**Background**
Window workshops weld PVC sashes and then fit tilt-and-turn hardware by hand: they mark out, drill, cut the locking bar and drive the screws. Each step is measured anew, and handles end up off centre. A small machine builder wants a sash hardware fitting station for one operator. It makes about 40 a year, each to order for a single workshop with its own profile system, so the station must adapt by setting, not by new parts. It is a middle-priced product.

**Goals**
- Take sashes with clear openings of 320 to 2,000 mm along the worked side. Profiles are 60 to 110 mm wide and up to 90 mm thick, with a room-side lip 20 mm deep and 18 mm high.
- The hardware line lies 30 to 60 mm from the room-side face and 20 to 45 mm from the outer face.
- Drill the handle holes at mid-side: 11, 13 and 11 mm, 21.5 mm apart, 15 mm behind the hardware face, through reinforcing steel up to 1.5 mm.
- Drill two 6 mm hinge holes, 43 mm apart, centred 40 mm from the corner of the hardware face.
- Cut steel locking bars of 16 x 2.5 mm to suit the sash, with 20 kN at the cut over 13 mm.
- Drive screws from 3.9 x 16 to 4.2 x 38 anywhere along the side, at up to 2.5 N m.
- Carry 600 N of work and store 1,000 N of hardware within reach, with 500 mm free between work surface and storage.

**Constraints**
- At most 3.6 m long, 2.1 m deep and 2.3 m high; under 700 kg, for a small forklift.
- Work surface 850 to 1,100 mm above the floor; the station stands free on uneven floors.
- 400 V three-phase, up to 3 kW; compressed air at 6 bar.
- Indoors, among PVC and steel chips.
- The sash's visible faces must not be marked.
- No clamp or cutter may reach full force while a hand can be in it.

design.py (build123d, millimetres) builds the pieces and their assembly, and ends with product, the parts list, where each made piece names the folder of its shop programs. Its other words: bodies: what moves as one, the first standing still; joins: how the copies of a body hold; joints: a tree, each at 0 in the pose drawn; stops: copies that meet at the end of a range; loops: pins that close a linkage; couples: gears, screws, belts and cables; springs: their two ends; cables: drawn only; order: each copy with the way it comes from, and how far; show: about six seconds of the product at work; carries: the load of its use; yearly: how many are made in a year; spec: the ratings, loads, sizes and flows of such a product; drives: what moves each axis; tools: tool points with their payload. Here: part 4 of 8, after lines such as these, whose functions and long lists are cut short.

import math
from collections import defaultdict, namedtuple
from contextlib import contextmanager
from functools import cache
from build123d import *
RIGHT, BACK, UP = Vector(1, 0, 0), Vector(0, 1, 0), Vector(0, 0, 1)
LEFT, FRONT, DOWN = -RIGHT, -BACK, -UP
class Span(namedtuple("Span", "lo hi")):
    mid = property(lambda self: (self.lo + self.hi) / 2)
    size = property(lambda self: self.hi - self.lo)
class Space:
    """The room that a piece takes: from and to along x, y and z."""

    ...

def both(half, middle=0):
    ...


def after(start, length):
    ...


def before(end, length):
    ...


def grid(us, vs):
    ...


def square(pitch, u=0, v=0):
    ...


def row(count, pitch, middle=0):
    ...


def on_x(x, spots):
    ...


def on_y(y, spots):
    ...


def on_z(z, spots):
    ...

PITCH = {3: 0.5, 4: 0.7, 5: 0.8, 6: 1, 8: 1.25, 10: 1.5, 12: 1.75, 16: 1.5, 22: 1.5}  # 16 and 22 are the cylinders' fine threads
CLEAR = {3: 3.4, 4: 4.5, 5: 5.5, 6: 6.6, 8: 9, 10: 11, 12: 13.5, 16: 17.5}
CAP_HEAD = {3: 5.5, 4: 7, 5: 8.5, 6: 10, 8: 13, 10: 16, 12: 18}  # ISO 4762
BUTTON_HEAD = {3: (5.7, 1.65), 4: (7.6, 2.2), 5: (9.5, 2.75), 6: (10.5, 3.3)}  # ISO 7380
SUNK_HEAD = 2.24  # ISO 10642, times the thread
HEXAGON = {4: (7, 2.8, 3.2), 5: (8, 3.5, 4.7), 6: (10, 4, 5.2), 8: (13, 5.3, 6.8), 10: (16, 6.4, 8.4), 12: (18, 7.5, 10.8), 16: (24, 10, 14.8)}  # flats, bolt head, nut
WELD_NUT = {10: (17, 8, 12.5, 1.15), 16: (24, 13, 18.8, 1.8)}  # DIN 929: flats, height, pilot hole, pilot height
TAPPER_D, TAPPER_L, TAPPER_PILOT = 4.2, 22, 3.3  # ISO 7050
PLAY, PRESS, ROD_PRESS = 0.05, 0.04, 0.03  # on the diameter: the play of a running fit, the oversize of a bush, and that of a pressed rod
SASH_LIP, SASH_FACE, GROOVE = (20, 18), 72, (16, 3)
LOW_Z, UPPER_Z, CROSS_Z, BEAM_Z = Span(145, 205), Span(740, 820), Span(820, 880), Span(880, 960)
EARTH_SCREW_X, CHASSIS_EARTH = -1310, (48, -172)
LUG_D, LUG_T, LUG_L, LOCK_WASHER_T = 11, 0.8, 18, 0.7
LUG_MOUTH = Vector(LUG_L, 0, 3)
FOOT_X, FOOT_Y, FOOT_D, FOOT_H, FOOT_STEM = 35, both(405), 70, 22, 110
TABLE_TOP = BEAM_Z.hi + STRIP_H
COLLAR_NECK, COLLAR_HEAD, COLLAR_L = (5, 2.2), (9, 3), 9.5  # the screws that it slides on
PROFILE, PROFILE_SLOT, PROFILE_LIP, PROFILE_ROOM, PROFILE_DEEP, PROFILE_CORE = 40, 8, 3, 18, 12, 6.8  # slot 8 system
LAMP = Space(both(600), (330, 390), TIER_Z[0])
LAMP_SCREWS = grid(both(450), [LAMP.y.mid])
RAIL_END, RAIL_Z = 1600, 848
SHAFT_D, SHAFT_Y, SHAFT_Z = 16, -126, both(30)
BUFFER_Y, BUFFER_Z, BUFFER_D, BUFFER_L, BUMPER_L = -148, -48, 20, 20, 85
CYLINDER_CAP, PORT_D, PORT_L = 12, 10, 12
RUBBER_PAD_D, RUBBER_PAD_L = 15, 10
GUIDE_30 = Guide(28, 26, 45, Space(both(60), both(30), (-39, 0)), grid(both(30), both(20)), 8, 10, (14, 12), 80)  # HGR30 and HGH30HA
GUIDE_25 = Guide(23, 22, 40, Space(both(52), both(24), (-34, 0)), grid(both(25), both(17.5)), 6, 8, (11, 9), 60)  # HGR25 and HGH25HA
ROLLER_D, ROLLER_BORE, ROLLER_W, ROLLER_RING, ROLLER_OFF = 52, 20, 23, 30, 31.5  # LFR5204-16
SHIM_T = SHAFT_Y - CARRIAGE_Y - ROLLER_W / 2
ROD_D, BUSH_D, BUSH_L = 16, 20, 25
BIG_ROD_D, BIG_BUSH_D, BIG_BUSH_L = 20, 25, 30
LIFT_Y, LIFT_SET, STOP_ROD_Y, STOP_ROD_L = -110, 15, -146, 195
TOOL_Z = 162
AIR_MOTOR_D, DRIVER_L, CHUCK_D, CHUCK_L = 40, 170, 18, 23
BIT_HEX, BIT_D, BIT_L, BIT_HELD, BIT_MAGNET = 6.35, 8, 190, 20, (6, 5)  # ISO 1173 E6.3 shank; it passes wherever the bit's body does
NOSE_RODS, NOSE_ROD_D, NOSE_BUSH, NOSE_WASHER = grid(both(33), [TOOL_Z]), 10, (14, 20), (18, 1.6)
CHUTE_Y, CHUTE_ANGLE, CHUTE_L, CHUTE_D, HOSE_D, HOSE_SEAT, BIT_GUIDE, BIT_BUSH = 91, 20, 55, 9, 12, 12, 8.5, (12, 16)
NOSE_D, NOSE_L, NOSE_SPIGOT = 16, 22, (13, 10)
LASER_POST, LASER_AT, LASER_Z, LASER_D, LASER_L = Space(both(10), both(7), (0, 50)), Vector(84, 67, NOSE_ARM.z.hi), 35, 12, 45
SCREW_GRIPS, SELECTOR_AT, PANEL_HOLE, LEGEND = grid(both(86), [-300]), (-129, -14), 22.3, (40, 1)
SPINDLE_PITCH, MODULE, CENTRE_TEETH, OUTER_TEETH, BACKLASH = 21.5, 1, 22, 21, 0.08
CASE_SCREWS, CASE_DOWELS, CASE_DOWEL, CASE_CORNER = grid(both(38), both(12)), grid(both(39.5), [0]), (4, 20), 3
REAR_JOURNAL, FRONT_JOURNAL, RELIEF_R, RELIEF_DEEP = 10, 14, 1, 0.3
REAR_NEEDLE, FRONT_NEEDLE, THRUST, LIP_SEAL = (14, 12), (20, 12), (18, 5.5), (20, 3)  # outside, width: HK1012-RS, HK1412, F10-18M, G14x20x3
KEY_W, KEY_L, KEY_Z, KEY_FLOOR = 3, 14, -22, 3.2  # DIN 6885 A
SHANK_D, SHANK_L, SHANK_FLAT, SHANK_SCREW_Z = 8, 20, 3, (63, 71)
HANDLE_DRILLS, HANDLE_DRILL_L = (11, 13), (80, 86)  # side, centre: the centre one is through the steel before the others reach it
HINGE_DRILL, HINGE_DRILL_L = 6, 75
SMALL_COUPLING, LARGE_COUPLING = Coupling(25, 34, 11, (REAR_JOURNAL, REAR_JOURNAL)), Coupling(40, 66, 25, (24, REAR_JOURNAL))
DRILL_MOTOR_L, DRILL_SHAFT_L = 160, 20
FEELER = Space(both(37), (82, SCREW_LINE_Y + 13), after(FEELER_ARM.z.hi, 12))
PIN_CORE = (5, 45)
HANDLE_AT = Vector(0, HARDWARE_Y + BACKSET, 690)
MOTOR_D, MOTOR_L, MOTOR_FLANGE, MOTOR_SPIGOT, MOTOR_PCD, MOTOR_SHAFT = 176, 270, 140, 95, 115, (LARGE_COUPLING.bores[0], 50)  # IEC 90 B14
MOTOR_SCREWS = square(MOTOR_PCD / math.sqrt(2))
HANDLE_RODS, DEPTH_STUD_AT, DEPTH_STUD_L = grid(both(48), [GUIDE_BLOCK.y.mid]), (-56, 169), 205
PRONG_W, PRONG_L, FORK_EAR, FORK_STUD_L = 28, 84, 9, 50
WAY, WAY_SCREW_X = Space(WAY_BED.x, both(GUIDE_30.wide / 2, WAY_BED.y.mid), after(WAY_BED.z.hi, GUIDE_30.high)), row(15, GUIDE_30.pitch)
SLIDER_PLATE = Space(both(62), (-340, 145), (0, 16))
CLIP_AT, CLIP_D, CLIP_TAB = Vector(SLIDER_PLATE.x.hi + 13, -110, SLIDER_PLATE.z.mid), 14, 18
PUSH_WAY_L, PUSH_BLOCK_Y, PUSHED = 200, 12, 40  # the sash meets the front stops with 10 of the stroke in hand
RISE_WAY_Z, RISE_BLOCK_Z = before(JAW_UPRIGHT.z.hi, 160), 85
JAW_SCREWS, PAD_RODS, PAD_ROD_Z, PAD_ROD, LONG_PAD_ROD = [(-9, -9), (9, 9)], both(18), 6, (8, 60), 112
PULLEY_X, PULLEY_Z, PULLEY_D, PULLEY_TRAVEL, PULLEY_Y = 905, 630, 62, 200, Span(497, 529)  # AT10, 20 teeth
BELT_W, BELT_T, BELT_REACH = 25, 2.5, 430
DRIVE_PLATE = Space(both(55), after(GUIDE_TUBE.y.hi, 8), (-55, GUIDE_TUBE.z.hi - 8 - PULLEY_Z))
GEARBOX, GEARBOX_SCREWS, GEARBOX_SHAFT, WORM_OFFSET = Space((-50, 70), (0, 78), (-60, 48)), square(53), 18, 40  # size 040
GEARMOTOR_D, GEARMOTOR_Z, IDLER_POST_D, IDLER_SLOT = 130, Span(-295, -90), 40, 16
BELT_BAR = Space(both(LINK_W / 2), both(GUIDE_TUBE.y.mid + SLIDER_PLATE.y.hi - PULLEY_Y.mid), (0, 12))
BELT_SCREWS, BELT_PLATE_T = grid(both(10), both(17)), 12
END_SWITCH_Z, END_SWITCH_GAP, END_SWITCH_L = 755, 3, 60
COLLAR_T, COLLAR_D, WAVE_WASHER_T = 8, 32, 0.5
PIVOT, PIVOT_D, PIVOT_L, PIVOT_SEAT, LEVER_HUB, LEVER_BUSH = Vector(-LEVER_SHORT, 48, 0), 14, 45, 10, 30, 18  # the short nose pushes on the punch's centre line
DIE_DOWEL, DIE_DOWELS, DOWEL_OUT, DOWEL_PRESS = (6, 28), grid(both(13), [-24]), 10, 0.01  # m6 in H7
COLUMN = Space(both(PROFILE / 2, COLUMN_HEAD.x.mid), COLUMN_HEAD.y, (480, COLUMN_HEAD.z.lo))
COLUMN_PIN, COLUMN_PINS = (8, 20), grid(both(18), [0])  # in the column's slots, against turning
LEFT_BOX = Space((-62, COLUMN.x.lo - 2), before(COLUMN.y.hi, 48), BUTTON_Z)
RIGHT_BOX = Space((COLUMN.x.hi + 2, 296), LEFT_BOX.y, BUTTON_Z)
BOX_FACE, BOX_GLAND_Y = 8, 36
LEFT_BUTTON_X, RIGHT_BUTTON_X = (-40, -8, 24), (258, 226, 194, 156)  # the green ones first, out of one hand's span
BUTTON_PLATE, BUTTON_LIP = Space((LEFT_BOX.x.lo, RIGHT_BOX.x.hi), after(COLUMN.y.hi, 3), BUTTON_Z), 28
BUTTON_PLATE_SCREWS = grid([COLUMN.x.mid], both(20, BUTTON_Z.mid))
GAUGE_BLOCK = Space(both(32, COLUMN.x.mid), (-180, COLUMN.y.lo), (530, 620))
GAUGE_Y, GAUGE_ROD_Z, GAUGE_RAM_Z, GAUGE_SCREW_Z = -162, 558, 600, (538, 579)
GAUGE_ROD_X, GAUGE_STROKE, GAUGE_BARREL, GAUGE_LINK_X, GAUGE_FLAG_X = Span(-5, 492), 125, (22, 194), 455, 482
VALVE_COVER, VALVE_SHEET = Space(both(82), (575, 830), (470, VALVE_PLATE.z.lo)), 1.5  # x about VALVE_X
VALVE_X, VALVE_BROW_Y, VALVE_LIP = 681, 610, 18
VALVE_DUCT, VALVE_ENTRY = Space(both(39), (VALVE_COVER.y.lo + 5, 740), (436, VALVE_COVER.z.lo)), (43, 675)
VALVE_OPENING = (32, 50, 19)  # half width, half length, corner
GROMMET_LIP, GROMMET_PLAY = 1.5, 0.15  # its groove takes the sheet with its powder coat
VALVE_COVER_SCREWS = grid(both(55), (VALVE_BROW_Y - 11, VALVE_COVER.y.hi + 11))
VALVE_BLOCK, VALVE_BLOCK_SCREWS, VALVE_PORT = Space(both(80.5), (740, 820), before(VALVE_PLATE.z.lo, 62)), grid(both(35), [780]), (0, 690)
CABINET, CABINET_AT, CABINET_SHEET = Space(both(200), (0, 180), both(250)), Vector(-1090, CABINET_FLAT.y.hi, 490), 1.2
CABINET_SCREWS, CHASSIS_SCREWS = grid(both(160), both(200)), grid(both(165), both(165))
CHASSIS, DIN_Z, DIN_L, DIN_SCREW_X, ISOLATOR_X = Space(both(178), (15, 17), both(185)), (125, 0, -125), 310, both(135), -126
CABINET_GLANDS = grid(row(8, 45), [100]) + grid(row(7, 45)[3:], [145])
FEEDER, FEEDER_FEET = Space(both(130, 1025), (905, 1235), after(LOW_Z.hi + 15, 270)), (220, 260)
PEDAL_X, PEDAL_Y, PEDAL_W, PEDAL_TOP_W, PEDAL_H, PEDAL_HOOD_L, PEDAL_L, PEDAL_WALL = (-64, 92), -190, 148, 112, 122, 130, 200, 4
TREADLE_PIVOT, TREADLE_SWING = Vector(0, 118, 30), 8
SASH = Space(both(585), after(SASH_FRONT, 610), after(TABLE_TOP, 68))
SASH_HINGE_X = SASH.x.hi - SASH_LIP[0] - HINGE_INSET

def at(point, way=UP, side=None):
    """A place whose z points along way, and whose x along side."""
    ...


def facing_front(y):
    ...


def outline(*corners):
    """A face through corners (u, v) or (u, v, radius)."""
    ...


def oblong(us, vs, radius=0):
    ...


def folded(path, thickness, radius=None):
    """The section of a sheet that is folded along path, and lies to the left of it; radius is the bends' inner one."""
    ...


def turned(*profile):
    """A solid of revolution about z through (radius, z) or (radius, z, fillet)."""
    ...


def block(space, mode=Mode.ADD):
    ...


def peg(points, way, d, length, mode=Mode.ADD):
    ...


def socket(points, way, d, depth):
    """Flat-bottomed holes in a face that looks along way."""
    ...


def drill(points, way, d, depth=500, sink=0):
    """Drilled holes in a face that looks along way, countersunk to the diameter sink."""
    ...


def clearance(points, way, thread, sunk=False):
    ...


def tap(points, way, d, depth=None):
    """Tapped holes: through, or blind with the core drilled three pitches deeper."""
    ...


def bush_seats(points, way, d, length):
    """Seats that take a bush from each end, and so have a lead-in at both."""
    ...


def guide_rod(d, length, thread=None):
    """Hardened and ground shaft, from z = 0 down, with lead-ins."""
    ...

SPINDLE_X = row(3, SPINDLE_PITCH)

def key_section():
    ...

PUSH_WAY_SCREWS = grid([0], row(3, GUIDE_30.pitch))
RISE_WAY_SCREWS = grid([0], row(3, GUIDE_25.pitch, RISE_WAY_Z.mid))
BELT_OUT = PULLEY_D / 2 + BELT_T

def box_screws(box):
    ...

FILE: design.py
def make_button_plate():
    """A lip is folded over each box, and one past the right end."""
    (x, y, z), t = (both(size / 2) for size in BUTTON_PLATE.size), BUTTON_PLATE.y.size
    with BuildPart() as plate:
        Box(*BUTTON_PLATE.size)
        for box in (LEFT_BOX, RIGHT_BOX):
            with BuildSketch(Plane.YZ.offset(box.x.lo - BUTTON_PLATE.x.mid)):
                add(folded([(y.hi, z.lo), (y.hi, z.hi + 2 * t), (y.hi - BUTTON_LIP, z.hi + 2 * t)], t))
            extrude(amount=box.x.size - t * (box is RIGHT_BOX))
        with BuildSketch(Plane.XY.offset(z.lo)):
            add(folded([(x.hi + 2 * t, y.hi - BUTTON_LIP), (x.hi + 2 * t, y.hi), (0, y.hi)], t))
        extrude(amount=z.size - t)
        with Locations(-BUTTON_PLATE.mid):
            clearance(on_y(BUTTON_PLATE.y.hi, BUTTON_PLATE_SCREWS), BACK, 6)
            clearance(on_y(BUTTON_PLATE.y.hi, box_screws(LEFT_BOX) + box_screws(RIGHT_BOX)), BACK, 4)
    return plate.part


def make_gauge_block():
    with BuildPart() as body:
        Box(*GAUGE_BLOCK.size)
        with Locations(-GAUGE_BLOCK.mid):
            bush_seats(on_x(GAUGE_BLOCK.x.hi, [(GAUGE_Y, GAUGE_ROD_Z)]), RIGHT, BIG_BUSH_D, GAUGE_BLOCK.x.size)
            tap(on_x(GAUGE_BLOCK.x.hi, [(GAUGE_Y, GAUGE_RAM_Z)]), RIGHT, 22, 24)  # ISO 6432 end thread
            clearance(on_y(GAUGE_BLOCK.y.lo, grid([COLUMN.x.mid], GAUGE_SCREW_Z)), FRONT, 6)
    return body.part


def make_gauge_rod():
    return guide_rod(BIG_ROD_D, GAUGE_ROD_X.size)


def make_gauge_link():
    rise = GAUGE_RAM_Z - GAUGE_ROD_Z
    with BuildPart() as link:
        with BuildSketch(Plane.YZ):
            add(outline((-COLLAR_D / 2, -COLLAR_D / 2, 10), (COLLAR_D / 2, -COLLAR_D / 2, 10), (COLLAR_D / 2, 10, 10), (9, rise + 9, 7), (-9, rise + 9, 7), (-COLLAR_D / 2, 10, 10)))
        extrude(amount=COLLAR_T)
        drill([Vector()], LEFT, BIG_ROD_D + 0.2)
        tap([UP * rise], LEFT, 8)
        drill([Vector(COLLAR_T / 2, 0, -COLLAR_D / 2)], DOWN, 5, COLLAR_D / 2)  # M5
    return link.part


VALVE_ORIGIN = Vector(0, VALVE_COVER.y.mid, VALVE_COVER.z.lo)
VALVE_PATH = [(VALVE_BROW_Y, VALVE_COVER.z.hi), (VALVE_BROW_Y, VALVE_COVER.z.hi - 16), (VALVE_COVER.y.lo, VALVE_COVER.z.lo + 16), (VALVE_COVER.y.lo, VALVE_COVER.z.lo), (VALVE_COVER.y.hi, VALVE_COVER.z.lo), (VALVE_COVER.y.hi, VALVE_COVER.z.hi)]


def valve_opening(wider=0):
    half_w, half_l, corner = (size + wider for size in VALVE_OPENING)
    return oblong(both(half_w), both(half_l), corner)


def make_valve_cover():
    top = VALVE_COVER.z.hi - VALVE_SHEET
    path = [(VALVE_BROW_Y - VALVE_LIP, top), (VALVE_BROW_Y, top), *VALVE_PATH[1:-1], (VALVE_COVER.y.hi, top), (VALVE_COVER.y.hi + VALVE_LIP, top)]
    with BuildPart() as cover:
        with BuildSketch(Plane.YZ):
            add(folded([(y - VALVE_ORIGIN.Y, z - VALVE_ORIGIN.Z) for y, z in path], VALVE_SHEET))
        extrude(amount=VALVE_COVER.x.hi, both=True)
        with Locations(-VALVE_ORIGIN):
            drill(on_z(VALVE_COVER.z.hi, VALVE_COVER_SCREWS), UP, TAPPER_PILOT, 2 * VALVE_SHEET)
            add([at(Vector(x, VALVE_ENTRY[1], VALVE_COVER.z.lo)) * Solid.extrude(valve_opening(), UP * VALVE_SHEET) for x in both(VALVE_ENTRY[0])], mode=Mode.SUBTRACT)
    return cover.part


def make_valve_cover_side():
    with BuildPart() as side:
        with BuildSketch(Plane.YZ):
            add(outline(*[(y - VALVE_ORIGIN.Y, z - VALVE_ORIGIN.Z, 2 * VALVE_SHEET * (z < VALVE_COVER.z.hi)) for y, z in VALVE_PATH]))
        extrude(amount=VALVE_SHEET / 2, both=True)
    return side.part


def make_valve_duct():
    half, deep = VALVE_DUCT.x.hi, VALVE_DUCT.z.size
    with BuildPart() as duct:
        with BuildSketch(Plane.XZ):
            add(folded([(-half, 0), (-half, -deep), (half, -deep), (half, 0)], VALVE_SHEET))
        extrude(amount=VALVE_DUCT.y.size / 2, both=True)
    return duct.part


def make_chassis_plate():
    with BuildPart() as plate:
        block(CHASSIS)
        clearance(on_y(CHASSIS.y.hi, CHASSIS_SCREWS + [CHASSIS_EARTH]), BACK, 6)
        clearance(on_y(CHASSIS.y.hi, grid(DIN_SCREW_X, DIN_Z)), BACK, 4)
    return plate.part


# ---------------------------------------------------------------- bought pieces, modelled simply


def thread(male, d, points, way, length, pitch=None):
    """Threads that begin at points and run along way."""
    return [{"male": male, "d": d, "pitch": pitch or PITCH[d], "from": list(point), "to": list(point + way * length)} for point in points]


def hexagon(flats, z, height, mode=Mode.ADD):
    with BuildSketch(Plane.XY.offset(z)) as sides:
        RegularPolygon(flats / 2, 6, major_radius=False)
    extrude(sides.sketch, amount=height, mode=mode)


def shank(d, length):
    return [(0, -length), (d / 2 - 0.5, -length), (d / 2, 0.5 - length)]


def make_cap_screw(d, length):
    r = CAP_HEAD[d] / 2
    with BuildPart() as screw:
        add(turned(*shank(d, length), (d / 2, 0), (r, 0), (r, 0.9 * d), (r - 0.1 * d, d), (0, d)))
        hexagon(0.8 * d, 0.45 * d, d, Mode.SUBTRACT)
    return screw.part


def make_button_screw(d, length):
    r, high = BUTTON_HEAD[d][0] / 2, BUTTON_HEAD[d][1]
    with BuildPart() as screw:
        add(turned(*shank(d, length), (d / 2, 0), (r, 0), (r, 0.15 * high), (0.75 * r, 0.7 * high), (0.45 * r, high), (0, high)))
        hexagon(0.6 * d, 0.4 * high, high, Mode.SUBTRACT)
    return screw.part


def make_sunk_screw(d, length):
    r = SUNK_HEAD * d / 2
    with BuildPart() as screw:
        add(turned(*shank(d, length), (d / 2, d / 2 - r), (r, 0), (0, 0)))
        hexagon(0.62 * d, -0.4 * d, d, Mode.SUBTRACT)
    return screw.part


def make_set_screw(d, length):
    with BuildPart() as screw:
        add(turned(*shank(d, length), (d / 2, 0), (0, 0)))
        hexagon(d / 2, -0.39 * d, d, Mode.SUBTRACT)
    return screw.part


def make_bolt(d, length):
    flats, high, _ = HEXAGON[d]
    with BuildPart() as bolt:
        add(turned(*shank(d, length), (d / 2, 0), (0, 0)))
        hexagon(flats, 0, high)
    return bolt.part


def nut(d, flats, high):
    with BuildPart() as body:
        hexagon(flats, 0, high)
        socket([UP * high], UP, d, high)
    return body.part


def make_nut(d):
    return nut(d, HEXAGON[d][0], HEXAGON[d][2])


def weld_nut(d):
    flats, high, pilot, pilot_high = WELD_NUT[d]
    with BuildPart() as body:
        hexagon(flats, 0, high)
        peg([Vector()], DOWN, pilot - PLAY, pilot_high)
        drill([UP * high], UP, d)
    return body.part


def make_leg_nut():
    return weld_nut(10)


def make_foot_nut():
    return weld_nut(16)


def make_stem_nut():
    return nut(12, 18, 10.8)


def make_lock_nut():
    return nut(8, 13, 4)


def make_pad_nut():
    return nut(6, 10, 3.2)


def make_flag_nut():
    return nut(5, 8, 2.5)


def make_dome_nut():
    with BuildPart() as body:
        hexagon(16, 0, 8)
        add(turned((0, 8), (7.6, 8), (7.6, 20, 7.6), (0, 20)))
        socket([Vector()], DOWN, 10, 12)
    return body.part


def make_knurled_nut():
    with BuildPart() as body:
        add(turned((4, 0), (8, 0), (8, 10.4), (16, 10.4), (16, 18.4), (4, 18.4)))
    return body.part


def make_strip_screw():
    r, head = TAPPER_D / 2, SUNK_HEAD * 2
    with BuildPart() as screw:
        add(turned((0, -TAPPER_L), (r, 3 - TAPPER_L), (r, r - head), (head, 0), (0, 0)))
        hexagon(2.5, -1.6, 2, Mode.SUBTRACT)
    return screw.part


def make_collar_screw():
    (neck, low), (head, high), r = COLLAR_NECK, COLLAR_HEAD, TAPPER_D / 2
    with BuildPart() as screw:
        add(turned((0, -COLLAR_L), (r, 3 - COLLAR_L), (r, 0), (neck / 2, 0), (neck / 2, low), (head / 2, low), (head / 2, low + high), (0, low + high)))
        hexagon(2.5, low + 1, high, Mode.SUBTRACT)
    return screw.part


def make_cover_screw():
    with BuildPart() as screw:
        add(turned((0, -9.5), (0.4, -9.5), (TAPPER_D / 2, -6.1), (TAPPER_D / 2, 0), (4, 0), (4, 2), (2.6, 3.4), (0, 3.4)))
    return screw.part


def stud(d, length):
    with BuildPart() as rod:
        peg([Vector()], DOWN, d, length)
    return rod.part


def make_stop_stud():
    return stud(8, STOP_ROD_L)


def make_depth_stud():
    return stud(8, DEPTH_STUD_L)


def make_fork_stud():
    return stud(10, FORK_STUD_L)


def dowel(d, length):
    with BuildPart() as pin:
        add(turned((0, 0), (0.4 * d, 0), (d / 2, 0.1 * d), (d / 2, length - 0.1 * d), (0.4 * d, length), (0, length)))
    return pin.part


def make_case_dowel():
    return dowel(*CASE_DOWEL)


def make_pad_rod():
    return dowel(*PAD_ROD)


def make_pin_core():
    return dowel(*PIN_CORE)


def make_column_pin():
    return dowel(*COLUMN_PIN)


def make_die_dowel():
    return dowel(DIE_DOWEL[0] + DOWEL_PRESS, DIE_DOWEL[1])


def make_pivot_pin():
    return dowel(PIVOT_D, PIVOT_L)


def ring(bore, outside, length):
    with BuildPart() as body:
        peg([Vector()], UP, outside, length)
        socket([UP * length], UP, bore, length)
    return body.part


def make_bush():
    return ring(ROD_D + PLAY, BUSH_D + PRESS, BUSH_L)


def make_big_bush():
    return ring(BIG_ROD_D + PLAY, BIG_BUSH_D + PRESS, BIG_BUSH_L)


def make_bit_bush():
    return ring(BIT_D + PLAY, BIT_BUSH[0] + PRESS, BIT_BUSH[1])


def make_nose_bush():
    return ring(NOSE_ROD_D + PLAY, NOSE_BUSH[0] + PRESS, NOSE_BUSH[1])


def make_nose_washer():
    return ring(6.4, *NOSE_WASHER)


def make_wave_washer():
    return ring(5.3, 10, WAVE_WASHER_T)


def make_lever_bush():
    return ring(PIVOT_D + PLAY, LEVER_BUSH + PRESS, 25)


def make_rear_needle_bearing():
    return ring(REAR_JOURNAL + PLAY, REAR_NEEDLE[0] + PRESS, REAR_NEEDLE[1])


def make_front_needle_bearing():
    return ring(FRONT_JOURNAL + PLAY, FRONT_NEEDLE[0] + PRESS, FRONT_NEEDLE[1])


def make_thrust_bearing():
    return ring(REAR_JOURNAL + 0.2, *THRUST)


SEAL_D = LIP_SEAL[0] + 0.2  # free, before it is pressed in


def make_lip_seal():
    with BuildPart() as seal:
        add(turned((FRONT_JOURNAL / 2, 0), (SEAL_D / 2, 0), (SEAL_D / 2, LIP_SEAL[1]), (FRONT_JOURNAL / 2 + 1, LIP_SEAL[1])))
    return seal.part


def make_sealing_cap():
    """Rubber over a steel cup, drawn solid"""
    with BuildPart() as cap:
        peg([Vector()], UP, SEAL_D, LIP_SEAL[1])
    return cap.part


def make_roller_shim():
    return ring(ROLLER_BORE + 0.1, 28, SHIM_T)


def make_roller_inner_ring():
    return ring(ROLLER_BORE, ROLLER_RING, ROLLER_W)


def make_roller():
    with BuildPart() as roller:
        add(turned((ROLLER_RING / 2 + PLAY, 1), (ROLLER_D / 2, 1, 1), (ROLLER_D / 2, ROLLER_W - 1, 1), (ROLLER_RING / 2 + PLAY, ROLLER_W - 1)))
        with Locations((0, 0, ROLLER_W / 2)):
            Torus(ROLLER_OFF, SHAFT_D / 2 + PLAY, mode=Mode.SUBTRACT)
    return roller.part


def make_foot():
    with BuildPart() as foot:
        add(turned((0, 0), (FOOT_D / 2, 0), (FOOT_D / 2, 7, 3), (14, FOOT_H), (8, FOOT_H), (8, FOOT_H + FOOT_STEM), (0, FOOT_H + FOOT_STEM)))
        hexagon(22, FOOT_H, 9)
    return foot.part


def make_buffer():
    with BuildPart() as buffer:
        add(turned((0, -8), (3, -8), (3, 0), (BUFFER_D / 2, 0), (BUFFER_D / 2, BUFFER_L, 2), (0, BUFFER_L)))
    return buffer.part


def make_rubber_pad():
    with BuildPart() as pad:
        add(turned((0, -10), (3, -10), (3, 0), (RUBBER_PAD_D / 2, 0), (RUBBER_PAD_D / 2, RUBBER_PAD_L, 1), (0, RUBBER_PAD_L)))
    return pad.part


def make_grease_nipple():
    with BuildPart() as nipple:
        add(turned((0, -5.5), (3, -5.5), (3, 0), (2, 3), (2, 7), (3.25, 8.5), (2, 11), (0, 11)))
        hexagon(7, 0, 3)
    return nipple.part


def make_bumper():
    with BuildPart() as bumper:
        add(turned((0, -10), (3, -10), (3, 0), (7, 0), (7, 12), (BUFFER_D / 2, 12), (BUFFER_D / 2, 62), (3, 62), (3, 73), (7, 73), (7, BUMPER_L, 2), (0, BUMPER_L)))
    return bumper.part


def piston_z(kind):
    return Span(CYLINDER_CAP - kind.length, -CYLINDER_CAP - kind.stroke)


def cylinder_room(kind):
    socket([DOWN * CYLINDER_CAP], UP, kind.bore, kind.length - 2 * CYLINDER_CAP)
    socket([Vector()], UP, kind.rod + PLAY, CYLINDER_CAP)


def port_z(kind):
    return (-CYLINDER_CAP / 2 - 1, CYLINDER_CAP / 2 + 1 - kind.length)


def cylinder(kind):
    with BuildPart() as barrel:
        with BuildSketch():
            RectangleRounded(kind.side, kind.side, kind.side / 9)
        extrude(amount=-kind.length)
        peg(on_x(kind.side / 2, grid([kind.ports], port_z(kind))), RIGHT, PORT_D, PORT_L)
        cylinder_room(kind)
        if kind.boss:
            add(ring(kind.rod + PLAY, kind.boss[0] - 2 * PLAY, kind.boss[1]))
        socket(on_z(0, square(kind.pitch)), UP, kind.screw, 3 * kind.screw)
        socket(on_z(-kind.length, square(kind.pitch)), DOWN, kind.screw, 3 * kind.screw)
    return barrel.part


def cylinder_threads(kind):
    return thread(False, kind.screw, on_z(0, square(kind.pitch)), DOWN, 3 * kind.screw) + thread(False, kind.screw, on_z(-kind.length, square(kind.pitch)), UP, 3 * kind.screw)


def piston(kind):
    z, r = piston_z(kind), kind.bore / 2 - PLAY
    with BuildPart() as rod:
        add(turned((0, z.lo), (r, z.lo), (r, z.hi), (kind.rod / 2, z.hi), (kind.rod / 2, kind.reach), (0, kind.reach)))
        if kind.thread > 0:
            socket([UP * kind.reach], UP, kind.thread, 2.2 * kind.thread)
        if kind.thread < 0:
            peg([UP * kind.reach], UP, -kind.thread, -1.5 * kind.thread)
    return rod.part


def piston_threads(kind):
    if kind.thread < 0:
        return thread(True, -kind.thread, [UP * kind.reach], UP, -1.5 * kind.thread)
    return thread(False, kind.thread, [UP * kind.reach], DOWN, 2.2 * kind.thread) if kind.thread else []


def make_gauge_cylinder():
    """ISO 6432, from its end thread."""
    d, length = GAUGE_BARREL
    with BuildPart() as barrel:
        add(turned((0, -20), (11, -20), (11, 0), (13.5, 0), (13.5, 22), (d / 2, 22), (d / 2, length - 22), (13.5, length - 22), (13.5, length), (0, length)))
        peg(on_x(12, grid([0], (11, length - 11))), RIGHT, PORT_D, PORT_L)
        socket([UP * 24], DOWN, d - 2, GAUGE_STROKE + 20)
        socket([UP * length], UP, 8 + PLAY, 30)
    return barrel.part


GAUGE_ROD_END = GAUGE_LINK_X + COLLAR_T - GAUGE_BLOCK.x.hi


def make_gauge_piston():
    z, r = after(24 + GAUGE_STROKE, 20), GAUGE_BARREL[0] / 2 - 1 - PLAY
    with BuildPart() as rod:
        add(turned((0, z.lo), (r, z.lo), (r, z.hi), (4, z.hi), (4, GAUGE_ROD_END), (0, GAUGE_ROD_END)))
    return rod.part


def air_motor(length, shaft):
    r = AIR_MOTOR_D / 2
    with BuildPart() as motor:
        add(turned((0, -length - 12), (6, -length - 12), (6, -length), (r, -length, 3), (r, 0, 1), (0, 0)))
        socket([Vector()], UP, shaft + PLAY, 40)
    return motor.part


def make_screwdriver():
    return air_motor(DRIVER_L, 12)

def make_chuck():
    with BuildPart() as chuck:
        add(turned((0, -40), (6, -40), (6, 0.5), (CHUCK_D / 2, 0.5), (CHUCK_D / 2, CHUCK_L, 2), (0, CHUCK_L)))
        hexagon(BIT_HEX + PLAY, CHUCK_L - BIT_HELD, BIT_HELD, Mode.SUBTRACT)
        socket([UP * (CHUCK_L - BIT_HELD)], UP, *BIT_MAGNET)
    return chuck.part


def make_bit_magnet():
    with BuildPart() as magnet:
        peg([Vector()], UP, *BIT_MAGNET)
    return magnet.part


def make_bit():
    with BuildPart() as bit:
        add(turned((0, BIT_HELD + 5), (BIT_D / 2, BIT_HELD + 5), (BIT_D / 2, BIT_L - 16), (3, BIT_L - 12), (3, BIT_L - 5), (1, BIT_L), (0, BIT_L)))
        hexagon(BIT_HEX, 0, BIT_HELD + 5)
    return bit.part


def make_nosepiece():
    """Its two sprung jaws catch the screw by its point; they are drawn as the bit opens them"""
    (spigot, deep), r, bore = NOSE_SPIGOT, NOSE_D / 2, CHUTE_D / 2
    with BuildPart() as nose:
        add(turned((bore, -deep), (spigot / 2 - PLAY / 2, -deep), (spigot / 2 - PLAY / 2, 0), (r, 0), (r, NOSE_L - 8), (5.5, NOSE_L), (BIT_GUIDE / 2, NOSE_L), (bore, NOSE_L - 8)))
        block(Space(both(0.3), both(r), (4, NOSE_L)), Mode.SUBTRACT)
    return nose.part


def make_drill_motor():
    return air_motor(DRILL_MOTOR_L, REAR_JOURNAL)


def make_drill_motor_shaft():
    with BuildPart() as shaft:
        peg([DOWN * 40], UP, REAR_JOURNAL, 40 + DRILL_SHAFT_L)
    return shaft.part


def coupling_screws(kind):
    """Thread, place along the coupling and bore under each of its two set screws."""
    return [(6 if bore > 20 else 4, z, bore) for z, bore in zip((kind.hub / 2, kind.length - min(kind.hub / 2, 10)), kind.bores)]


def coupling(kind):
    """Each shaft ends in its hub; jaws and spider are drawn as one with them"""
    with BuildPart(mode=Mode.PRIVATE) as hubs:
        peg([Vector()], UP, kind.d, kind.length)
        socket([Vector()], DOWN, kind.bores[0], kind.hub + 0.5)
        socket([UP * kind.length], UP, kind.bores[1], kind.hub + 0.5)
        for d, z, _ in coupling_screws(kind):
            socket([Vector(kind.d / 2, 0, z)], RIGHT, d, kind.d / 2)
    return hubs.part


def coupling_threads(kind):
    return [one for d, z, bore in coupling_screws(kind) for one in thread(False, d, [Vector(kind.d / 2, 0, z)], LEFT, (kind.d - bore) / 2)]


def make_small_coupling():
    return coupling(SMALL_COUPLING)


def motor_key(z, play=0):
    """DIN 6885, 8 x 7."""
    return Space(both(4 + play), (0, MOTOR_SHAFT[0] / 2 + 3 + play), z)


def make_large_coupling():
    length, hub = LARGE_COUPLING.length, LARGE_COUPLING.hub
    with BuildPart() as hubs:
        add(coupling(LARGE_COUPLING))
        block(motor_key((0, hub), PLAY), Mode.SUBTRACT)
        block(Space(both(KEY_W / 2 + PLAY), (0, KEY_FLOOR + KEY_W + 0.2), before(length, hub)), Mode.SUBTRACT)
    return hubs.part


def make_spindle_key():
    with BuildPart() as key:
        extrude(key_section(), amount=KEY_W, dir=BACK)
    return key.part


def twist_drill(d, length, hand):
    """From the spindle's nose; hand is 1 for a right-hand drill."""
    flutes = length - 14
    with BuildSketch() as land:
        Circle(d / 2)
        with PolarLocations(d / 2, 2):
            Circle(0.35 * d, mode=Mode.SUBTRACT)
    with BuildPart() as bit:
        add(turned((0, -SHANK_L), (SHANK_D / 2, -SHANK_L), (SHANK_D / 2, 0), (max(d, SHANK_D) / 2 + 0.3, 0), (max(d, SHANK_D) / 2 + 0.3, 10), (0, 10)))
        add(Pos(0, 0, 9) * Solid.extrude_linear_with_rotation(land.face(), (0, 0, 0), UP * flutes, hand * 360))
        add(turned((0, length - 6), (d / 8, length - 6), (d / 8, length - 4), (0, length)))
        block(Space(both(SHANK_D), (SHANK_FLAT, SHANK_D), (2 - SHANK_L, -2)), Mode.SUBTRACT)
    return bit.part


def make_handle_centre_drill():
    return twist_drill(HANDLE_DRILLS[1], HANDLE_DRILL_L[1], 1)


def make_handle_side_drill():
    return twist_drill(HANDLE_DRILLS[0], HANDLE_DRILL_L[0], -1)


def make_hinge_drill():
    return twist_drill(HINGE_DRILL, HINGE_DRILL_L, 1)


def finned_frame(d, z, box_way):
    """The frame, fan cowl and terminal box of a cage motor, about z."""
    r, cowl = d / 2, z.lo + 0.3 * z.size
    with BuildPart(mode=Mode.PRIVATE) as frame:
        add(turned((0, z.lo), (r, z.lo, r / 4), (r, cowl), (r - 12, cowl), (r - 12, z.hi, 6), (0, z.hi)))
        with BuildSketch(Plane.XY.offset(cowl)):
            with PolarLocations(r - 8, 24):
                Rectangle(14, 4)
        extrude(amount=z.hi - 20 - cowl)
        with Locations(at(box_way * (r + 8) + UP * (z.hi - 0.3 * z.size), box_way)):
            Box(0.52 * d, 0.52 * d, 60)
    return frame.part


def make_handle_motor():
    with BuildPart() as motor:
        add(finned_frame(MOTOR_D, Span(-MOTOR_L, -22), BACK))
        peg([Vector()], DOWN, MOTOR_FLANGE, 22)
        peg([Vector()], UP, MOTOR_SPIGOT - PLAY, 3)
        socket([UP * 3], UP, MOTOR_SHAFT[0] + PLAY, 103)
        socket(on_z(0, MOTOR_SCREWS), UP, 8, 18)
    return motor.part


def make_handle_motor_shaft():
    with BuildPart() as shaft:
        peg([DOWN * 100], UP, MOTOR_SHAFT[0], 100 + MOTOR_SHAFT[1])
        block(motor_key((5, MOTOR_SHAFT[1] - 5)))
    return shaft.part


def way_flank(kind, play=0):
    half = kind.wide / 2 + play
    return [(half, 8), (half - 3, 11), (half - 3, 14), (half, 17)]


def guide_way(kind, length, holes):
    half, high = kind.wide / 2, kind.high
    flank = [(half, 0), *way_flank(kind), (half, high - 1), (half - 1, high)]
    with BuildPart() as way:
        with BuildSketch(Plane.YZ):
            add(outline(*flank, *[(-u, v) for u, v in flank[::-1]]))
        extrude(amount=length / 2, both=True)
        socket(on_z(high, grid(row(holes, kind.pitch), [0])), UP, *kind.sink)
        socket(on_z(high, grid(row(holes, kind.pitch), [0])), UP, CLEAR[kind.screw], high)
    return way.part


def ball_block(kind):
    half, (x, y, z) = kind.wide / 2 + PLAY, (kind.block.x, kind.block.y, kind.block.z)
    flank = [(y.hi, z.hi), (y.hi, z.lo), (half, z.lo), *[(u, v - kind.total) for u, v in way_flank(kind, PLAY)], (half, kind.high + PLAY - kind.total)]
    with BuildPart() as body:
        with BuildSketch(Plane.YZ):
            add(outline(*flank, *[(-u, v) for u, v in flank[::-1]]))
        extrude(amount=x.hi, both=True)
        socket(on_z(0, kind.holes), UP, kind.screw, kind.deep)
    return body.part


def block_threads(kind):
    return thread(False, kind.screw, on_z(0, kind.holes), DOWN, kind.deep)


def make_way():
    return guide_way(GUIDE_30, WAY.x.size, len(WAY_SCREW_X))


def make_push_way():
    return guide_way(GUIDE_30, PUSH_WAY_L, len(PUSH_WAY_SCREWS))


def make_rise_way():
    return guide_way(GUIDE_25, RISE_WAY_Z.size, len(RISE_WAY_SCREWS))


PULLEY_SEAT = Span(PULLEY_Y.lo - DRIVE_PLATE.y.hi, PULLEY_Y.hi - DRIVE_PLATE.y.hi)


def make_gearmotor():
    """About its output axis, on its mounting face."""
    worm = Vector(WORM_OFFSET, GEARBOX.y.mid, 0)
    with BuildPart() as unit:
        with BuildSketch(Plane.XZ):
            add(oblong(GEARBOX.x, GEARBOX.z, 12))
        extrude(amount=-GEARBOX.y.size)
        peg([worm + UP * GEARBOX.z.lo], DOWN, 60, 20)
        peg([worm + UP * GEARMOTOR_Z.hi], UP, 105, 10)
        add(Pos(worm) * finned_frame(GEARMOTOR_D, GEARMOTOR_Z, LEFT))
        socket([BACK * GEARBOX.y.hi], BACK, 24 + PLAY, GEARBOX.y.size - 8)
        socket(on_y(0, GEARBOX_SCREWS), FRONT, 6, 14)
    return unit.part


def pulley_key(play):
    return Space(both(3 + play), PULLEY_SEAT, (0, GEARBOX_SHAFT / 2 + 2.5 + play))


def make_gearmotor_shaft():
    with BuildPart() as shaft:
        peg([BACK * 8], BACK, 24, PULLEY_SEAT.lo - 8)
        peg([BACK * PULLEY_SEAT.lo], BACK, GEARBOX_SHAFT, PULLEY_SEAT.size)
        block(pulley_key(0))
    return shaft.part


def pulley_rim(bore):
    r, flange, wide = PULLEY_D / 2, PULLEY_D / 2 + 4, PULLEY_SEAT.size
    rim = turned((bore / 2, 0), (flange, 0), (flange, 1.5), (r, 1.5), (r, wide - 1.5), (flange, wide - 1.5), (flange, wide), (bore / 2, wide))
    add(at(BACK * PULLEY_SEAT.lo, BACK) * rim)


def make_drive_pulley():
    """Its teeth are left off"""
    with BuildPart() as pulley:
        pulley_rim(GEARBOX_SHAFT)
        block(pulley_key(PLAY), Mode.SUBTRACT)
        socket([Vector(0, PULLEY_SEAT.mid, PULLEY_D / 2)], UP, 6, PULLEY_D / 2)
    return pulley.part


def make_idler_pulley():
    """Its teeth and ball bearings are left off"""
    with BuildPart() as pulley:
        pulley_rim(24 + PLAY)
    return pulley.part


def make_idler_sleeve():
    return ring(12.2, 24, PULLEY_SEAT.size + 1)


def make_belt():
    with BuildPart() as belt:
        with BuildSketch(Plane.XZ):
            SlotCenterToCenter(2 * PULLEY_X, 2 * BELT_OUT)
            SlotCenterToCenter(2 * PULLEY_X, PULLEY_D, mode=Mode.SUBTRACT)
        extrude(amount=BELT_W / 2, both=True)
    return belt.part


def make_belt_plate():
    with BuildPart() as plate:
        block(Space(BELT_BAR.x, BELT_BAR.y, (-BELT_PLATE_T, 0)))
        block(Space(BELT_BAR.x, both(BELT_W / 2 + 0.5), (-BELT_T, 0)), Mode.SUBTRACT)
        socket(on_z(0, BELT_SCREWS), UP, 5, BELT_PLATE_T)
    return plate.part


def make_grip_button():
    with BuildPart() as button:
        add(turned((0, -16), (6, -16), (6, 0), (8, 0), (8, 2), (5, 2), (5, 5, 2), (0, 5)))
    return button.part


def make_laser():
    with BuildPart() as laser:
        peg([Vector()], UP, LASER_D, LASER_L)
        socket([UP * LASER_L], UP, 6, 2)
    return laser.part


def make_blower():
    with BuildPart() as fitting:
        add(turned((1.5, -FEELER.z.size), (5, -FEELER.z.size), (5, 0), (6, 0), (6, 20, 1), (2, 20), (2, 6), (1.5, 6)))
        hexagon(14, 0, 6)
    return fitting.part


def make_conduit_gland():
    with BuildPart() as gland:
        add(turned((10, -18), (12.5, -18), (12.5, 0), (20, 0), (20, 38, 4), (13.5, 38), (13.5, 8), (10, 8)))
    return gland.part


def make_gland_nut():
    return nut(25, 32, 6)


def make_cable_clip():
    """A P-clip about its conduit, with its tab toward -x."""
    foot = SLIDER_PLATE.x.hi - CLIP_AT.X
    with BuildPart() as clip:
        with BuildSketch():
            Circle(CLIP_D / 2 + 2)
            add(oblong((foot, -CLIP_D / 2 - 1), both(2)))
            add(oblong(after(foot, 2), (0, CLIP_TAB + 7)))
            Circle(CLIP_D / 2, mode=Mode.SUBTRACT)
        extrude(amount=6, both=True)
        socket([Vector(foot, CLIP_TAB, 0)], LEFT, CLEAR[5], 2)
    return clip.part


def make_edge_grommet():
    """A rubber channel round the edge of a valve cover's opening."""
    with BuildPart() as grommet:
        extrude(Pos(0, 0, -GROMMET_LIP) * valve_opening(GROMMET_LIP), amount=VALVE_SHEET + 2 * GROMMET_LIP)
        with BuildSketch(Plane.XY.offset(-GROMMET_PLAY)):
            add(valve_opening(2 * GROMMET_LIP))
            add(valve_opening(-GROMMET_PLAY), mode=Mode.SUBTRACT)
        extrude(amount=VALVE_SHEET + 2 * GROMMET_PLAY, mode=Mode.SUBTRACT)
        extrude(valve_opening(-GROMMET_LIP), amount=2 * VALVE_SHEET + GROMMET_LIP, both=True, mode=Mode.SUBTRACT)
    return grommet.part


def make_lock_washer():
    return ring(6.4, LUG_D, LOCK_WASHER_T)


def make_earth_lug():
    """Its barrel points along x."""
    with BuildPart() as lug:
        with BuildSketch():
            Circle(LUG_D / 2)
            add(oblong((0, LUG_L - 1), both(2)))
            Circle(3.2, mode=Mode.SUBTRACT)
        extrude(amount=LUG_T)
        peg([LUG_MOUTH], LEFT, 2 * LUG_MOUTH.Z - 0.6, 8)
    return lug.part


def make_end_switch():
    with BuildPart() as switch:
        peg([Vector()], UP, 12, END_SWITCH_L)
    return switch.part


def make_switch_nut():
    return nut(12, 17, 4)


def operator(d, high, neck=0):
    """A 22 mm control, from the panel's face."""
    with BuildPart() as control:
        add(turned((0, -30), (11, -30), (11, 0), (14.5, 0), (14.5, 6), (neck or d / 2, 6), (neck or d / 2, high - 10 if neck else 7), (d / 2, high - 10 if neck else 7.5), (d / 2, high, 2), (0, high)))
    return control.part


def make_green_button():
    return operator(24, 13)


def make_red_button():
    return operator(24, 13)


def make_yellow_button():
    return operator(24, 13)


def make_stop_button():
    return operator(40, 30, 10)


def make_selector():
    with BuildPart() as selector:
        add(operator(24, 12))
        block(Space(both(4), both(12), (12, 28)))
    return selector.part


def make_legend_plate():
    with BuildPart() as plate:
        with BuildSketch():
            RectangleRounded(LEGEND[0], LEGEND[0], 2)
            Circle(PANEL_HOLE / 2, mode=Mode.SUBTRACT)
        extrude(amount=LEGEND[1])
    return plate.part


def make_selector_nut():
    return nut(22, 27, 5)


def button_box(space, buttons):
    with BuildPart() as box:
        with BuildSketch(facing_front(space.y.size)):
            RectangleRounded(space.x.size, space.z.size, 5)
        extrude(amount=space.y.size)
        block(Space(both(space.x.size / 2 - 3), (BOX_FACE, space.y.size - 3), (16 - space.z.size / 2, space.z.size / 2 - 3)), Mode.SUBTRACT)
        gland = Vector(0, BOX_GLAND_Y, -space.z.size / 2)
        peg([gland], DOWN, 22, 24)
        socket([gland + DOWN * 24], DOWN, 16, 40)
        socket(on_y(0, [(x - space.x.mid, 0) for x in buttons]), FRONT, 22, BOX_FACE)
        socket(box_inserts(space), BACK, 4, 12)
    return box.part


def box_inserts(space):
    return on_y(space.y.size, [(x - space.x.mid, z - space.z.mid) for x, z in box_screws(space)])


def box_threads(space, buttons):
    return thread(False, 22, on_y(0, [(x - space.x.mid, 0) for x in buttons]), BACK, BOX_FACE) + thread(False, 4, box_inserts(space), FRONT, 12)


def make_left_button_box():
    return button_box(LEFT_BOX, LEFT_BUTTON_X)


def make_right_button_box():
    return button_box(RIGHT_BOX, RIGHT_BUTTON_X)


def make_slot_nut():
    """From the profile's face; the slot runs along x."""
    with BuildPart() as body:
        block(Space(both(10), both(PROFILE_ROOM / 2 - 1), (-6.8, -PROFILE_LIP)))
        block(Space(both(10), both(PROFILE_SLOT / 2 - 0.1), (-PROFILE_LIP, -0.8)))
        socket([Vector()], UP, 6, 7)
    return body.part


def make_valve_block():
    with BuildPart() as valves:
        block(Space(VALVE_BLOCK.x, both(VALVE_BLOCK.y.size / 2), (-22, 0)))
        for x in row(10, 16):
            block(Space(both(7.5, x), both(VALVE_BLOCK.y.size / 2 - 4), (-VALVE_BLOCK.z.size, -22)))
        socket(on_z(0, [(x, 0) for x, _ in VALVE_BLOCK_SCREWS]), UP, 5, 14)
    return valves.part


def make_air_unit():
    """Dump valve, filter regulator and oiler, from the upright's face between its two screws."""
    with BuildPart() as unit:
        block(Space((-15, 150), (-56, 0), both(32)))
        for x in (62, 120):
            add(Pos(x, -28, -32) * turned((0, -112), (4, -112), (4, -100), (22, -100, 14), (22, 0), (0, 0)))
        peg([Vector(62, -28, 32)], UP, 34, 45)
        peg([Vector(62, -56, 0)], FRONT, 42, 18)
        socket(on_y(0, grid([0], both(20))), BACK, 8, 14)
    return unit.part


FEEDER_FOOT_SPOTS = grid(both(FEEDER_FEET[0] / 2), both(FEEDER_FEET[1] / 2))


def make_feeder():
    x, y, high = FEEDER.x.size / 2, FEEDER.y.size / 2, FEEDER.z.size
    with BuildPart() as feeder:
        with BuildSketch(Plane.YZ):
            add(outline((-y, 0), (y, 0), (y, high, 45), (-y, high, 45)))
        extrude(amount=x, both=True)
        peg([UP * high], UP, 150, 10)
        peg(on_z(0, FEEDER_FOOT_SPOTS), DOWN, 28, FEEDER.z.lo - LOW_Z.hi)
        socket(on_z(LOW_Z.hi - FEEDER.z.lo, FEEDER_FOOT_SPOTS), DOWN, 10, 14)
    return feeder.part


def make_lamp():
    with BuildPart() as lamp:
        with BuildSketch(Plane.YZ):
            add(outline((-LAMP.y.size / 2, 0), (-LAMP.y.size / 2, -LAMP.z.size, 18), (LAMP.y.size / 2, -LAMP.z.size, 18), (LAMP.y.size / 2, 0)))
        extrude(amount=LAMP.x.hi, both=True)
        peg([Vector(LAMP.x.lo, 0, -LAMP.z.size / 2)], LEFT, 18, 20)  # its gland
        socket(on_z(0, [(x, 0) for x, _ in LAMP_SCREWS]), UP, 5, 12)
    return lamp.part


def make_cabinet():
    x, y, z, wall = CABINET.x, CABINET.y, CABINET.z, CABINET_SHEET
    glands = on_z(z.lo, CABINET_GLANDS)
    with BuildPart() as cabinet:
        block(CABINET)
        block(Space(both(x.hi - wall), (wall, y.hi), both(z.hi - wall)), Mode.SUBTRACT)
        peg(on_y(wall, CHASSIS_SCREWS), BACK, 14, CHASSIS.y.lo - wall)
        socket(on_y(CHASSIS.y.lo, CHASSIS_SCREWS), BACK, 6, 12)
        socket(on_y(0, CABINET_SCREWS), FRONT, CLEAR[6], wall)
        peg(glands, DOWN, 30, 20)
        socket([gland + UP * wall for gland in glands], UP, 20, 30)
    return cabinet.part


def make_cabinet_door():
    """Its hinges and the tongue of its lock are left off"""
    x, z, wall = CABINET.x, CABINET.z, CABINET_SHEET
    with BuildPart() as door:
        block(Space(x, (0, 20), z))
        block(Space(both(x.hi - wall), (0, 20 - wall), both(z.hi - wall)), Mode.SUBTRACT)
        peg([Vector(x.hi - 30, 20, 0)], BACK, 28, 8)
        peg([Vector(ISOLATOR_X, 20, DIN_Z[0])], BACK, 60, 12)
        block(Space(both(7, ISOLATOR_X), (32, 52), both(28, DIN_Z[0])))
    return door.part


def make_din_rail():
    """EN 60715 TH 35-7.5."""
    half = [(0, 13.5), (6.5, 13.5), (6.5, 17.5), (7.5, 17.5), (7.5, 12.5), (1, 12.5)]
    with BuildPart() as rail:
        with BuildSketch(Plane.YZ):
            add(outline(*half, *[(u, -v) for u, v in half[::-1]]))
        extrude(amount=DIN_L / 2, both=True)
        socket(on_y(1, grid(DIN_SCREW_X, [0])), BACK, CLEAR[4], 1)
    return rail.part


def din_device(wide, high, deep):
    """Its clips hook behind the lips of an EN 60715 rail."""
    half = [(7.5, 17.55), (6.45, 17.55), (6.45, 17), (4, 17.7), (4, 18.7), (16, 18.7), (16, 20), (4, 20), (4, high / 2), (0.7 * deep, high / 2), (0.7 * deep, 22), (deep, 22)]
    with BuildPart() as device:
        with BuildSketch(Plane.YZ):
            add(outline(*half, *[(u, -v) for u, v in half[::-1]]))
        extrude(amount=wide / 2, both=True)
    return device.part


# Name: what is bought, width, height, depth, grams, rail, places along it
SWITCHGEAR = {
    "Isolator": ("main isolator 3-pole 400 V 16 A", 52, 80, 76, 200, 0, [ISOLATOR_X]),
    "Motor breaker": ("motor circuit breaker 3-pole 400 V, set to 3 A and 1.6 A", 44, 90, 78, 260, 0, [-77, -32]),
    "Circuit breaker": ("miniature circuit breaker 2-pole 230 V 6 A", 35, 84, 70, 200, 0, [9, 45]),
    "Contactor": ("contactor 3-pole 400 V 9 A, coil 24 V DC", 44, 78, 90, 330, 0, [86, 131]),
    "Safety relay": ("emergency stop safety relay 24 V DC, two channels, manual reset", 23, 98, 112, 200, 1, [136]),
    "Expansion": ("controller expansion 24 V DC, 32 inputs, 16 outputs", 70, 90, 74, 280, 1, [81]),
    "Controller": ("programmable controller 24 V DC, 32 inputs, 20 outputs", 110, 90, 74, 450, 1, [-10]),
    "Inverter": ("frequency inverter 400 V 0.37 kW 1.2 A, vector control with torque limit and brake relay", 70, 128, 128, 800, 1, [-115]),
    "Power supply": ("power supply 230 V to 24 V DC 5 A 120 W", 40, 104, 112, 600, 2, [-128]),
    "Signal strip": ("terminal strip 24 V, 28 three-tier terminals, 84 ways", 100, 90, 64, 420, 2, [-46]),
    "Terminal strip": ("terminal strip 400 V 24 A, 24 ways with earth terminals", 125, 56, 48, 300, 2, [80]),
}


def make_switchgear(name):
    wide, high, deep = SWITCHGEAR[name][1:4]
    with BuildPart() as device:
        add(din_device(wide, high, deep))
        if name == "Isolator":
            block(Space(both(3), (deep, CABINET.y.hi + 20 - CABINET_SHEET - CHASSIS.y.hi), both(3)))  # the shaft to the door's handle
    return device.part


def make_pedal_guard():
    low, top, wall = PEDAL_W / 2, PEDAL_TOP_W / 2, PEDAL_WALL
    with BuildPart() as guard:
        with BuildSketch(Plane.XZ):
            add(outline((-low, 0), (low, 0), (low - 6, PEDAL_H - 24, 14), (top - 8, PEDAL_H, 14), (8 - top, PEDAL_H, 14), (6 - low, PEDAL_H - 24, 14)))
        extrude(amount=-PEDAL_HOOD_L - wall)
        with BuildSketch(facing_front(PEDAL_L)):
            add(outline((-top, 0), (top, 0), (top, PEDAL_H - 18, 12), (-top, PEDAL_H - 18, 12)))
        extrude(amount=PEDAL_L - PEDAL_HOOD_L)
        with BuildSketch(Plane.XZ):
            add(outline((wall - low, 0), (low - wall, 0), (low - 6 - wall, PEDAL_H - 26, 10), (top - 10, PEDAL_H - wall, 10), (10 - top, PEDAL_H - wall, 10), (6 + wall - low, PEDAL_H - 26, 10)))
        extrude(amount=-PEDAL_HOOD_L, mode=Mode.SUBTRACT)
        block(Space(both(52), (4, PEDAL_HOOD_L), (0, 14)))
        for x in both(46):
            block(Space(both(6, x), (TREADLE_PIVOT.Y - 12, PEDAL_HOOD_L), (14, TREADLE_PIVOT.Z + 12)))
        socket([TREADLE_PIVOT + RIGHT * 52], RIGHT, 8 + 2 * PLAY, 104)
    return guard.part


def make_treadle():
    """With the toe latch that must be pushed before it goes down."""
    toe = 14 + (TREADLE_PIVOT.Y - 14) * math.sin(math.radians(TREADLE_SWING))
    with BuildPart() as treadle:
        with BuildSketch(Plane.YZ):
            add(outline((14, toe), (TREADLE_PIVOT.Y + 8, TREADLE_PIVOT.Z - 8), (TREADLE_PIVOT.Y + 8, TREADLE_PIVOT.Z + 14, 5), (14, toe + 14, 5)))
        extrude(amount=39.8, both=True)
        peg([TREADLE_PIVOT + LEFT * 52], RIGHT, 8, 104)
        block(Space(both(9), (76, 82), (36, 92)))
    return treadle.part


def make_sash():
    """Face down, with its hardware groove and the holes that the station drills."""
    x, y, high = SASH.x.size / 2, SASH.y.size / 2, SASH.z.size
    groove = both(GROOVE[0] / 2, RAIL_Z + TOOL_Z - TABLE_TOP)
    layers = [(0, SASH_LIP[1], 0, SASH_FACE), (SASH_LIP[1], groove.lo, SASH_LIP[0], SASH_FACE), (*groove, SASH_LIP[0] + GROOVE[1], SASH_FACE), (groove.hi, high - 10, SASH_LIP[0], SASH_FACE), (high - 10, high, SASH_LIP[0], SASH_FACE + 16)]
    with BuildPart() as sash:
        for low, top, outer, inner in layers:
            block(Space(both(x - outer), both(y - outer), (low, top)))
            block(Space(both(x - inner), both(y - inner), (low, top)), Mode.SUBTRACT)
        for spot, d in zip(SPINDLE_X, (HANDLE_DRILLS[0], HANDLE_DRILLS[1], HANDLE_DRILLS[0])):
            socket([Vector(spot, HANDLE_AT.Y - SASH.y.mid, 0)], DOWN, d + 0.2, 64)
        socket(on_y(-y, grid([middle + step for middle in both(SASH_HINGE_X) for step in both(SPINDLE_PITCH)], [groove.mid])), FRONT, HINGE_DRILL + 0.2, 55)
    return sash.part


# ---------------------------------------------------------------- putting it together
# Every screw and piston rod on a carriage, slider or spindle goes in with medium threadlocker.

places, bodies, joins, order, fasteners = defaultdict(list), {"frame": []}, [], [], {}
scopes, step_lists = [(Location(), "frame")], [order]
STANDARDS = {"Cap screw": "ISO4762", "Button screw": "ISO7380", "Sunk screw": "ISO10642", "Set screw": "ISO4026", "Bolt": "ISO4017"}
HALF_TURN, OVER, ROLLED = Rot(0, 0, 180), Rot(0, 180, 0), Rot(180, 0, 0)
HANDS = (("left", -1), ("right", 1))


@contextmanager
def unit(place=Location(), body=None):
    """What is put inside is measured from place, and moves with body."""
    scopes.append((scopes[-1][0] * place, body or scopes[-1][1]))
    yield
    scopes.pop()


def point_of(point):
    return list((scopes[-1][0] * Pos(point)).position)


def way_of(way):
    return [round(b - a, 6) for a, b in zip(point_of(Vector()), point_of(way))]


def move(way):
    """One way that a piece comes from, or several straight moves from its place outward."""
    first, *rest = way if isinstance(way, list) else [way]
    if rest:
        return {"path": [way_of(leg) for leg in way]}
    return {"from": way_of(first.normalized()), "travel": round(first.length, 1)}


@contextmanager
def group(name, way):
    """Built aside, and then put in as one."""
    step_lists.append([])
    yield
    steps = step_lists.pop()
    step_lists[-1] += [{"group": name, "steps": steps}, {"put": ["@" + name], **move(way)}]


def put(name, spots=Location(), way=None, body=None):
    """Copies of a piece, at points or places, as the next step; without a way they come with the step before."""
    new = []
    for spot in spots if isinstance(spots, list) else [spots]:
        places[name].append(scopes[-1][0] * (spot if isinstance(spot, Location) else Pos(spot)))
        new.append(f"{name}-{len(places[name])}")
    bodies.setdefault(body or scopes[-1][1], []).extend(new)
    if way is None:
        step_lists[-1][-1]["put"] += new
    else:
        step_lists[-1].append({"put": list(new), **move(way)})
    return new


def fasten(kind, d, length, points, way, *onward):
    """Screws that come along their axes; onward: the rest of their way in, where the bench is in front of them."""
    name = f"{kind} M{d}x{length}"
    fasteners[name] = {"bought": f"{STANDARDS[kind]} M{d}x{length}", "finish": "blackened steel" if kind in ("Cap screw", "Set screw") else "zinc steel"}
    return put(name, [at(point, way) for point in points], [way * (length + 20), *onward])


def nuts(d, points, way, *onward):
    fasteners[f"Nut M{d}"] = {"bought": f"ISO4032 M{d}", "finish": "zinc steel"}
    return put(f"Nut M{d}", [at(point, way) for point in points], [way * 25, *onward])


def where(copy):
    name, _, number = copy.rpartition("-")
    return places[name][int(number) - 1].position


def join(kind, copies, *others):
    """Joins each copy to the nearest one of every other list."""
    for copy in copies:
        for other in others:
            joins.append([copy, min(other, key=lambda one: (where(one) - where(copy)).length), kind])
    return copies


def weld(copies, *others):
    return join("weld", copies, *others)


def sleeves(size, points, way, tubes):
    weld(put(f"{size} sleeve", [at(point, way) for point in points], way * 100), tubes)


def pair(space, shift=Vector()):
    """The middles of a right-hand space and of its left-hand twin."""
    middle = space.mid + shift
    return [Vector(-middle.X, middle.Y, middle.Z), middle]


def put_cylinder(name, place, way, body, out=0):
    return put(f"{name} cylinder", place, way) + put(f"{name} piston", place * Pos(0, 0, out), body=body)
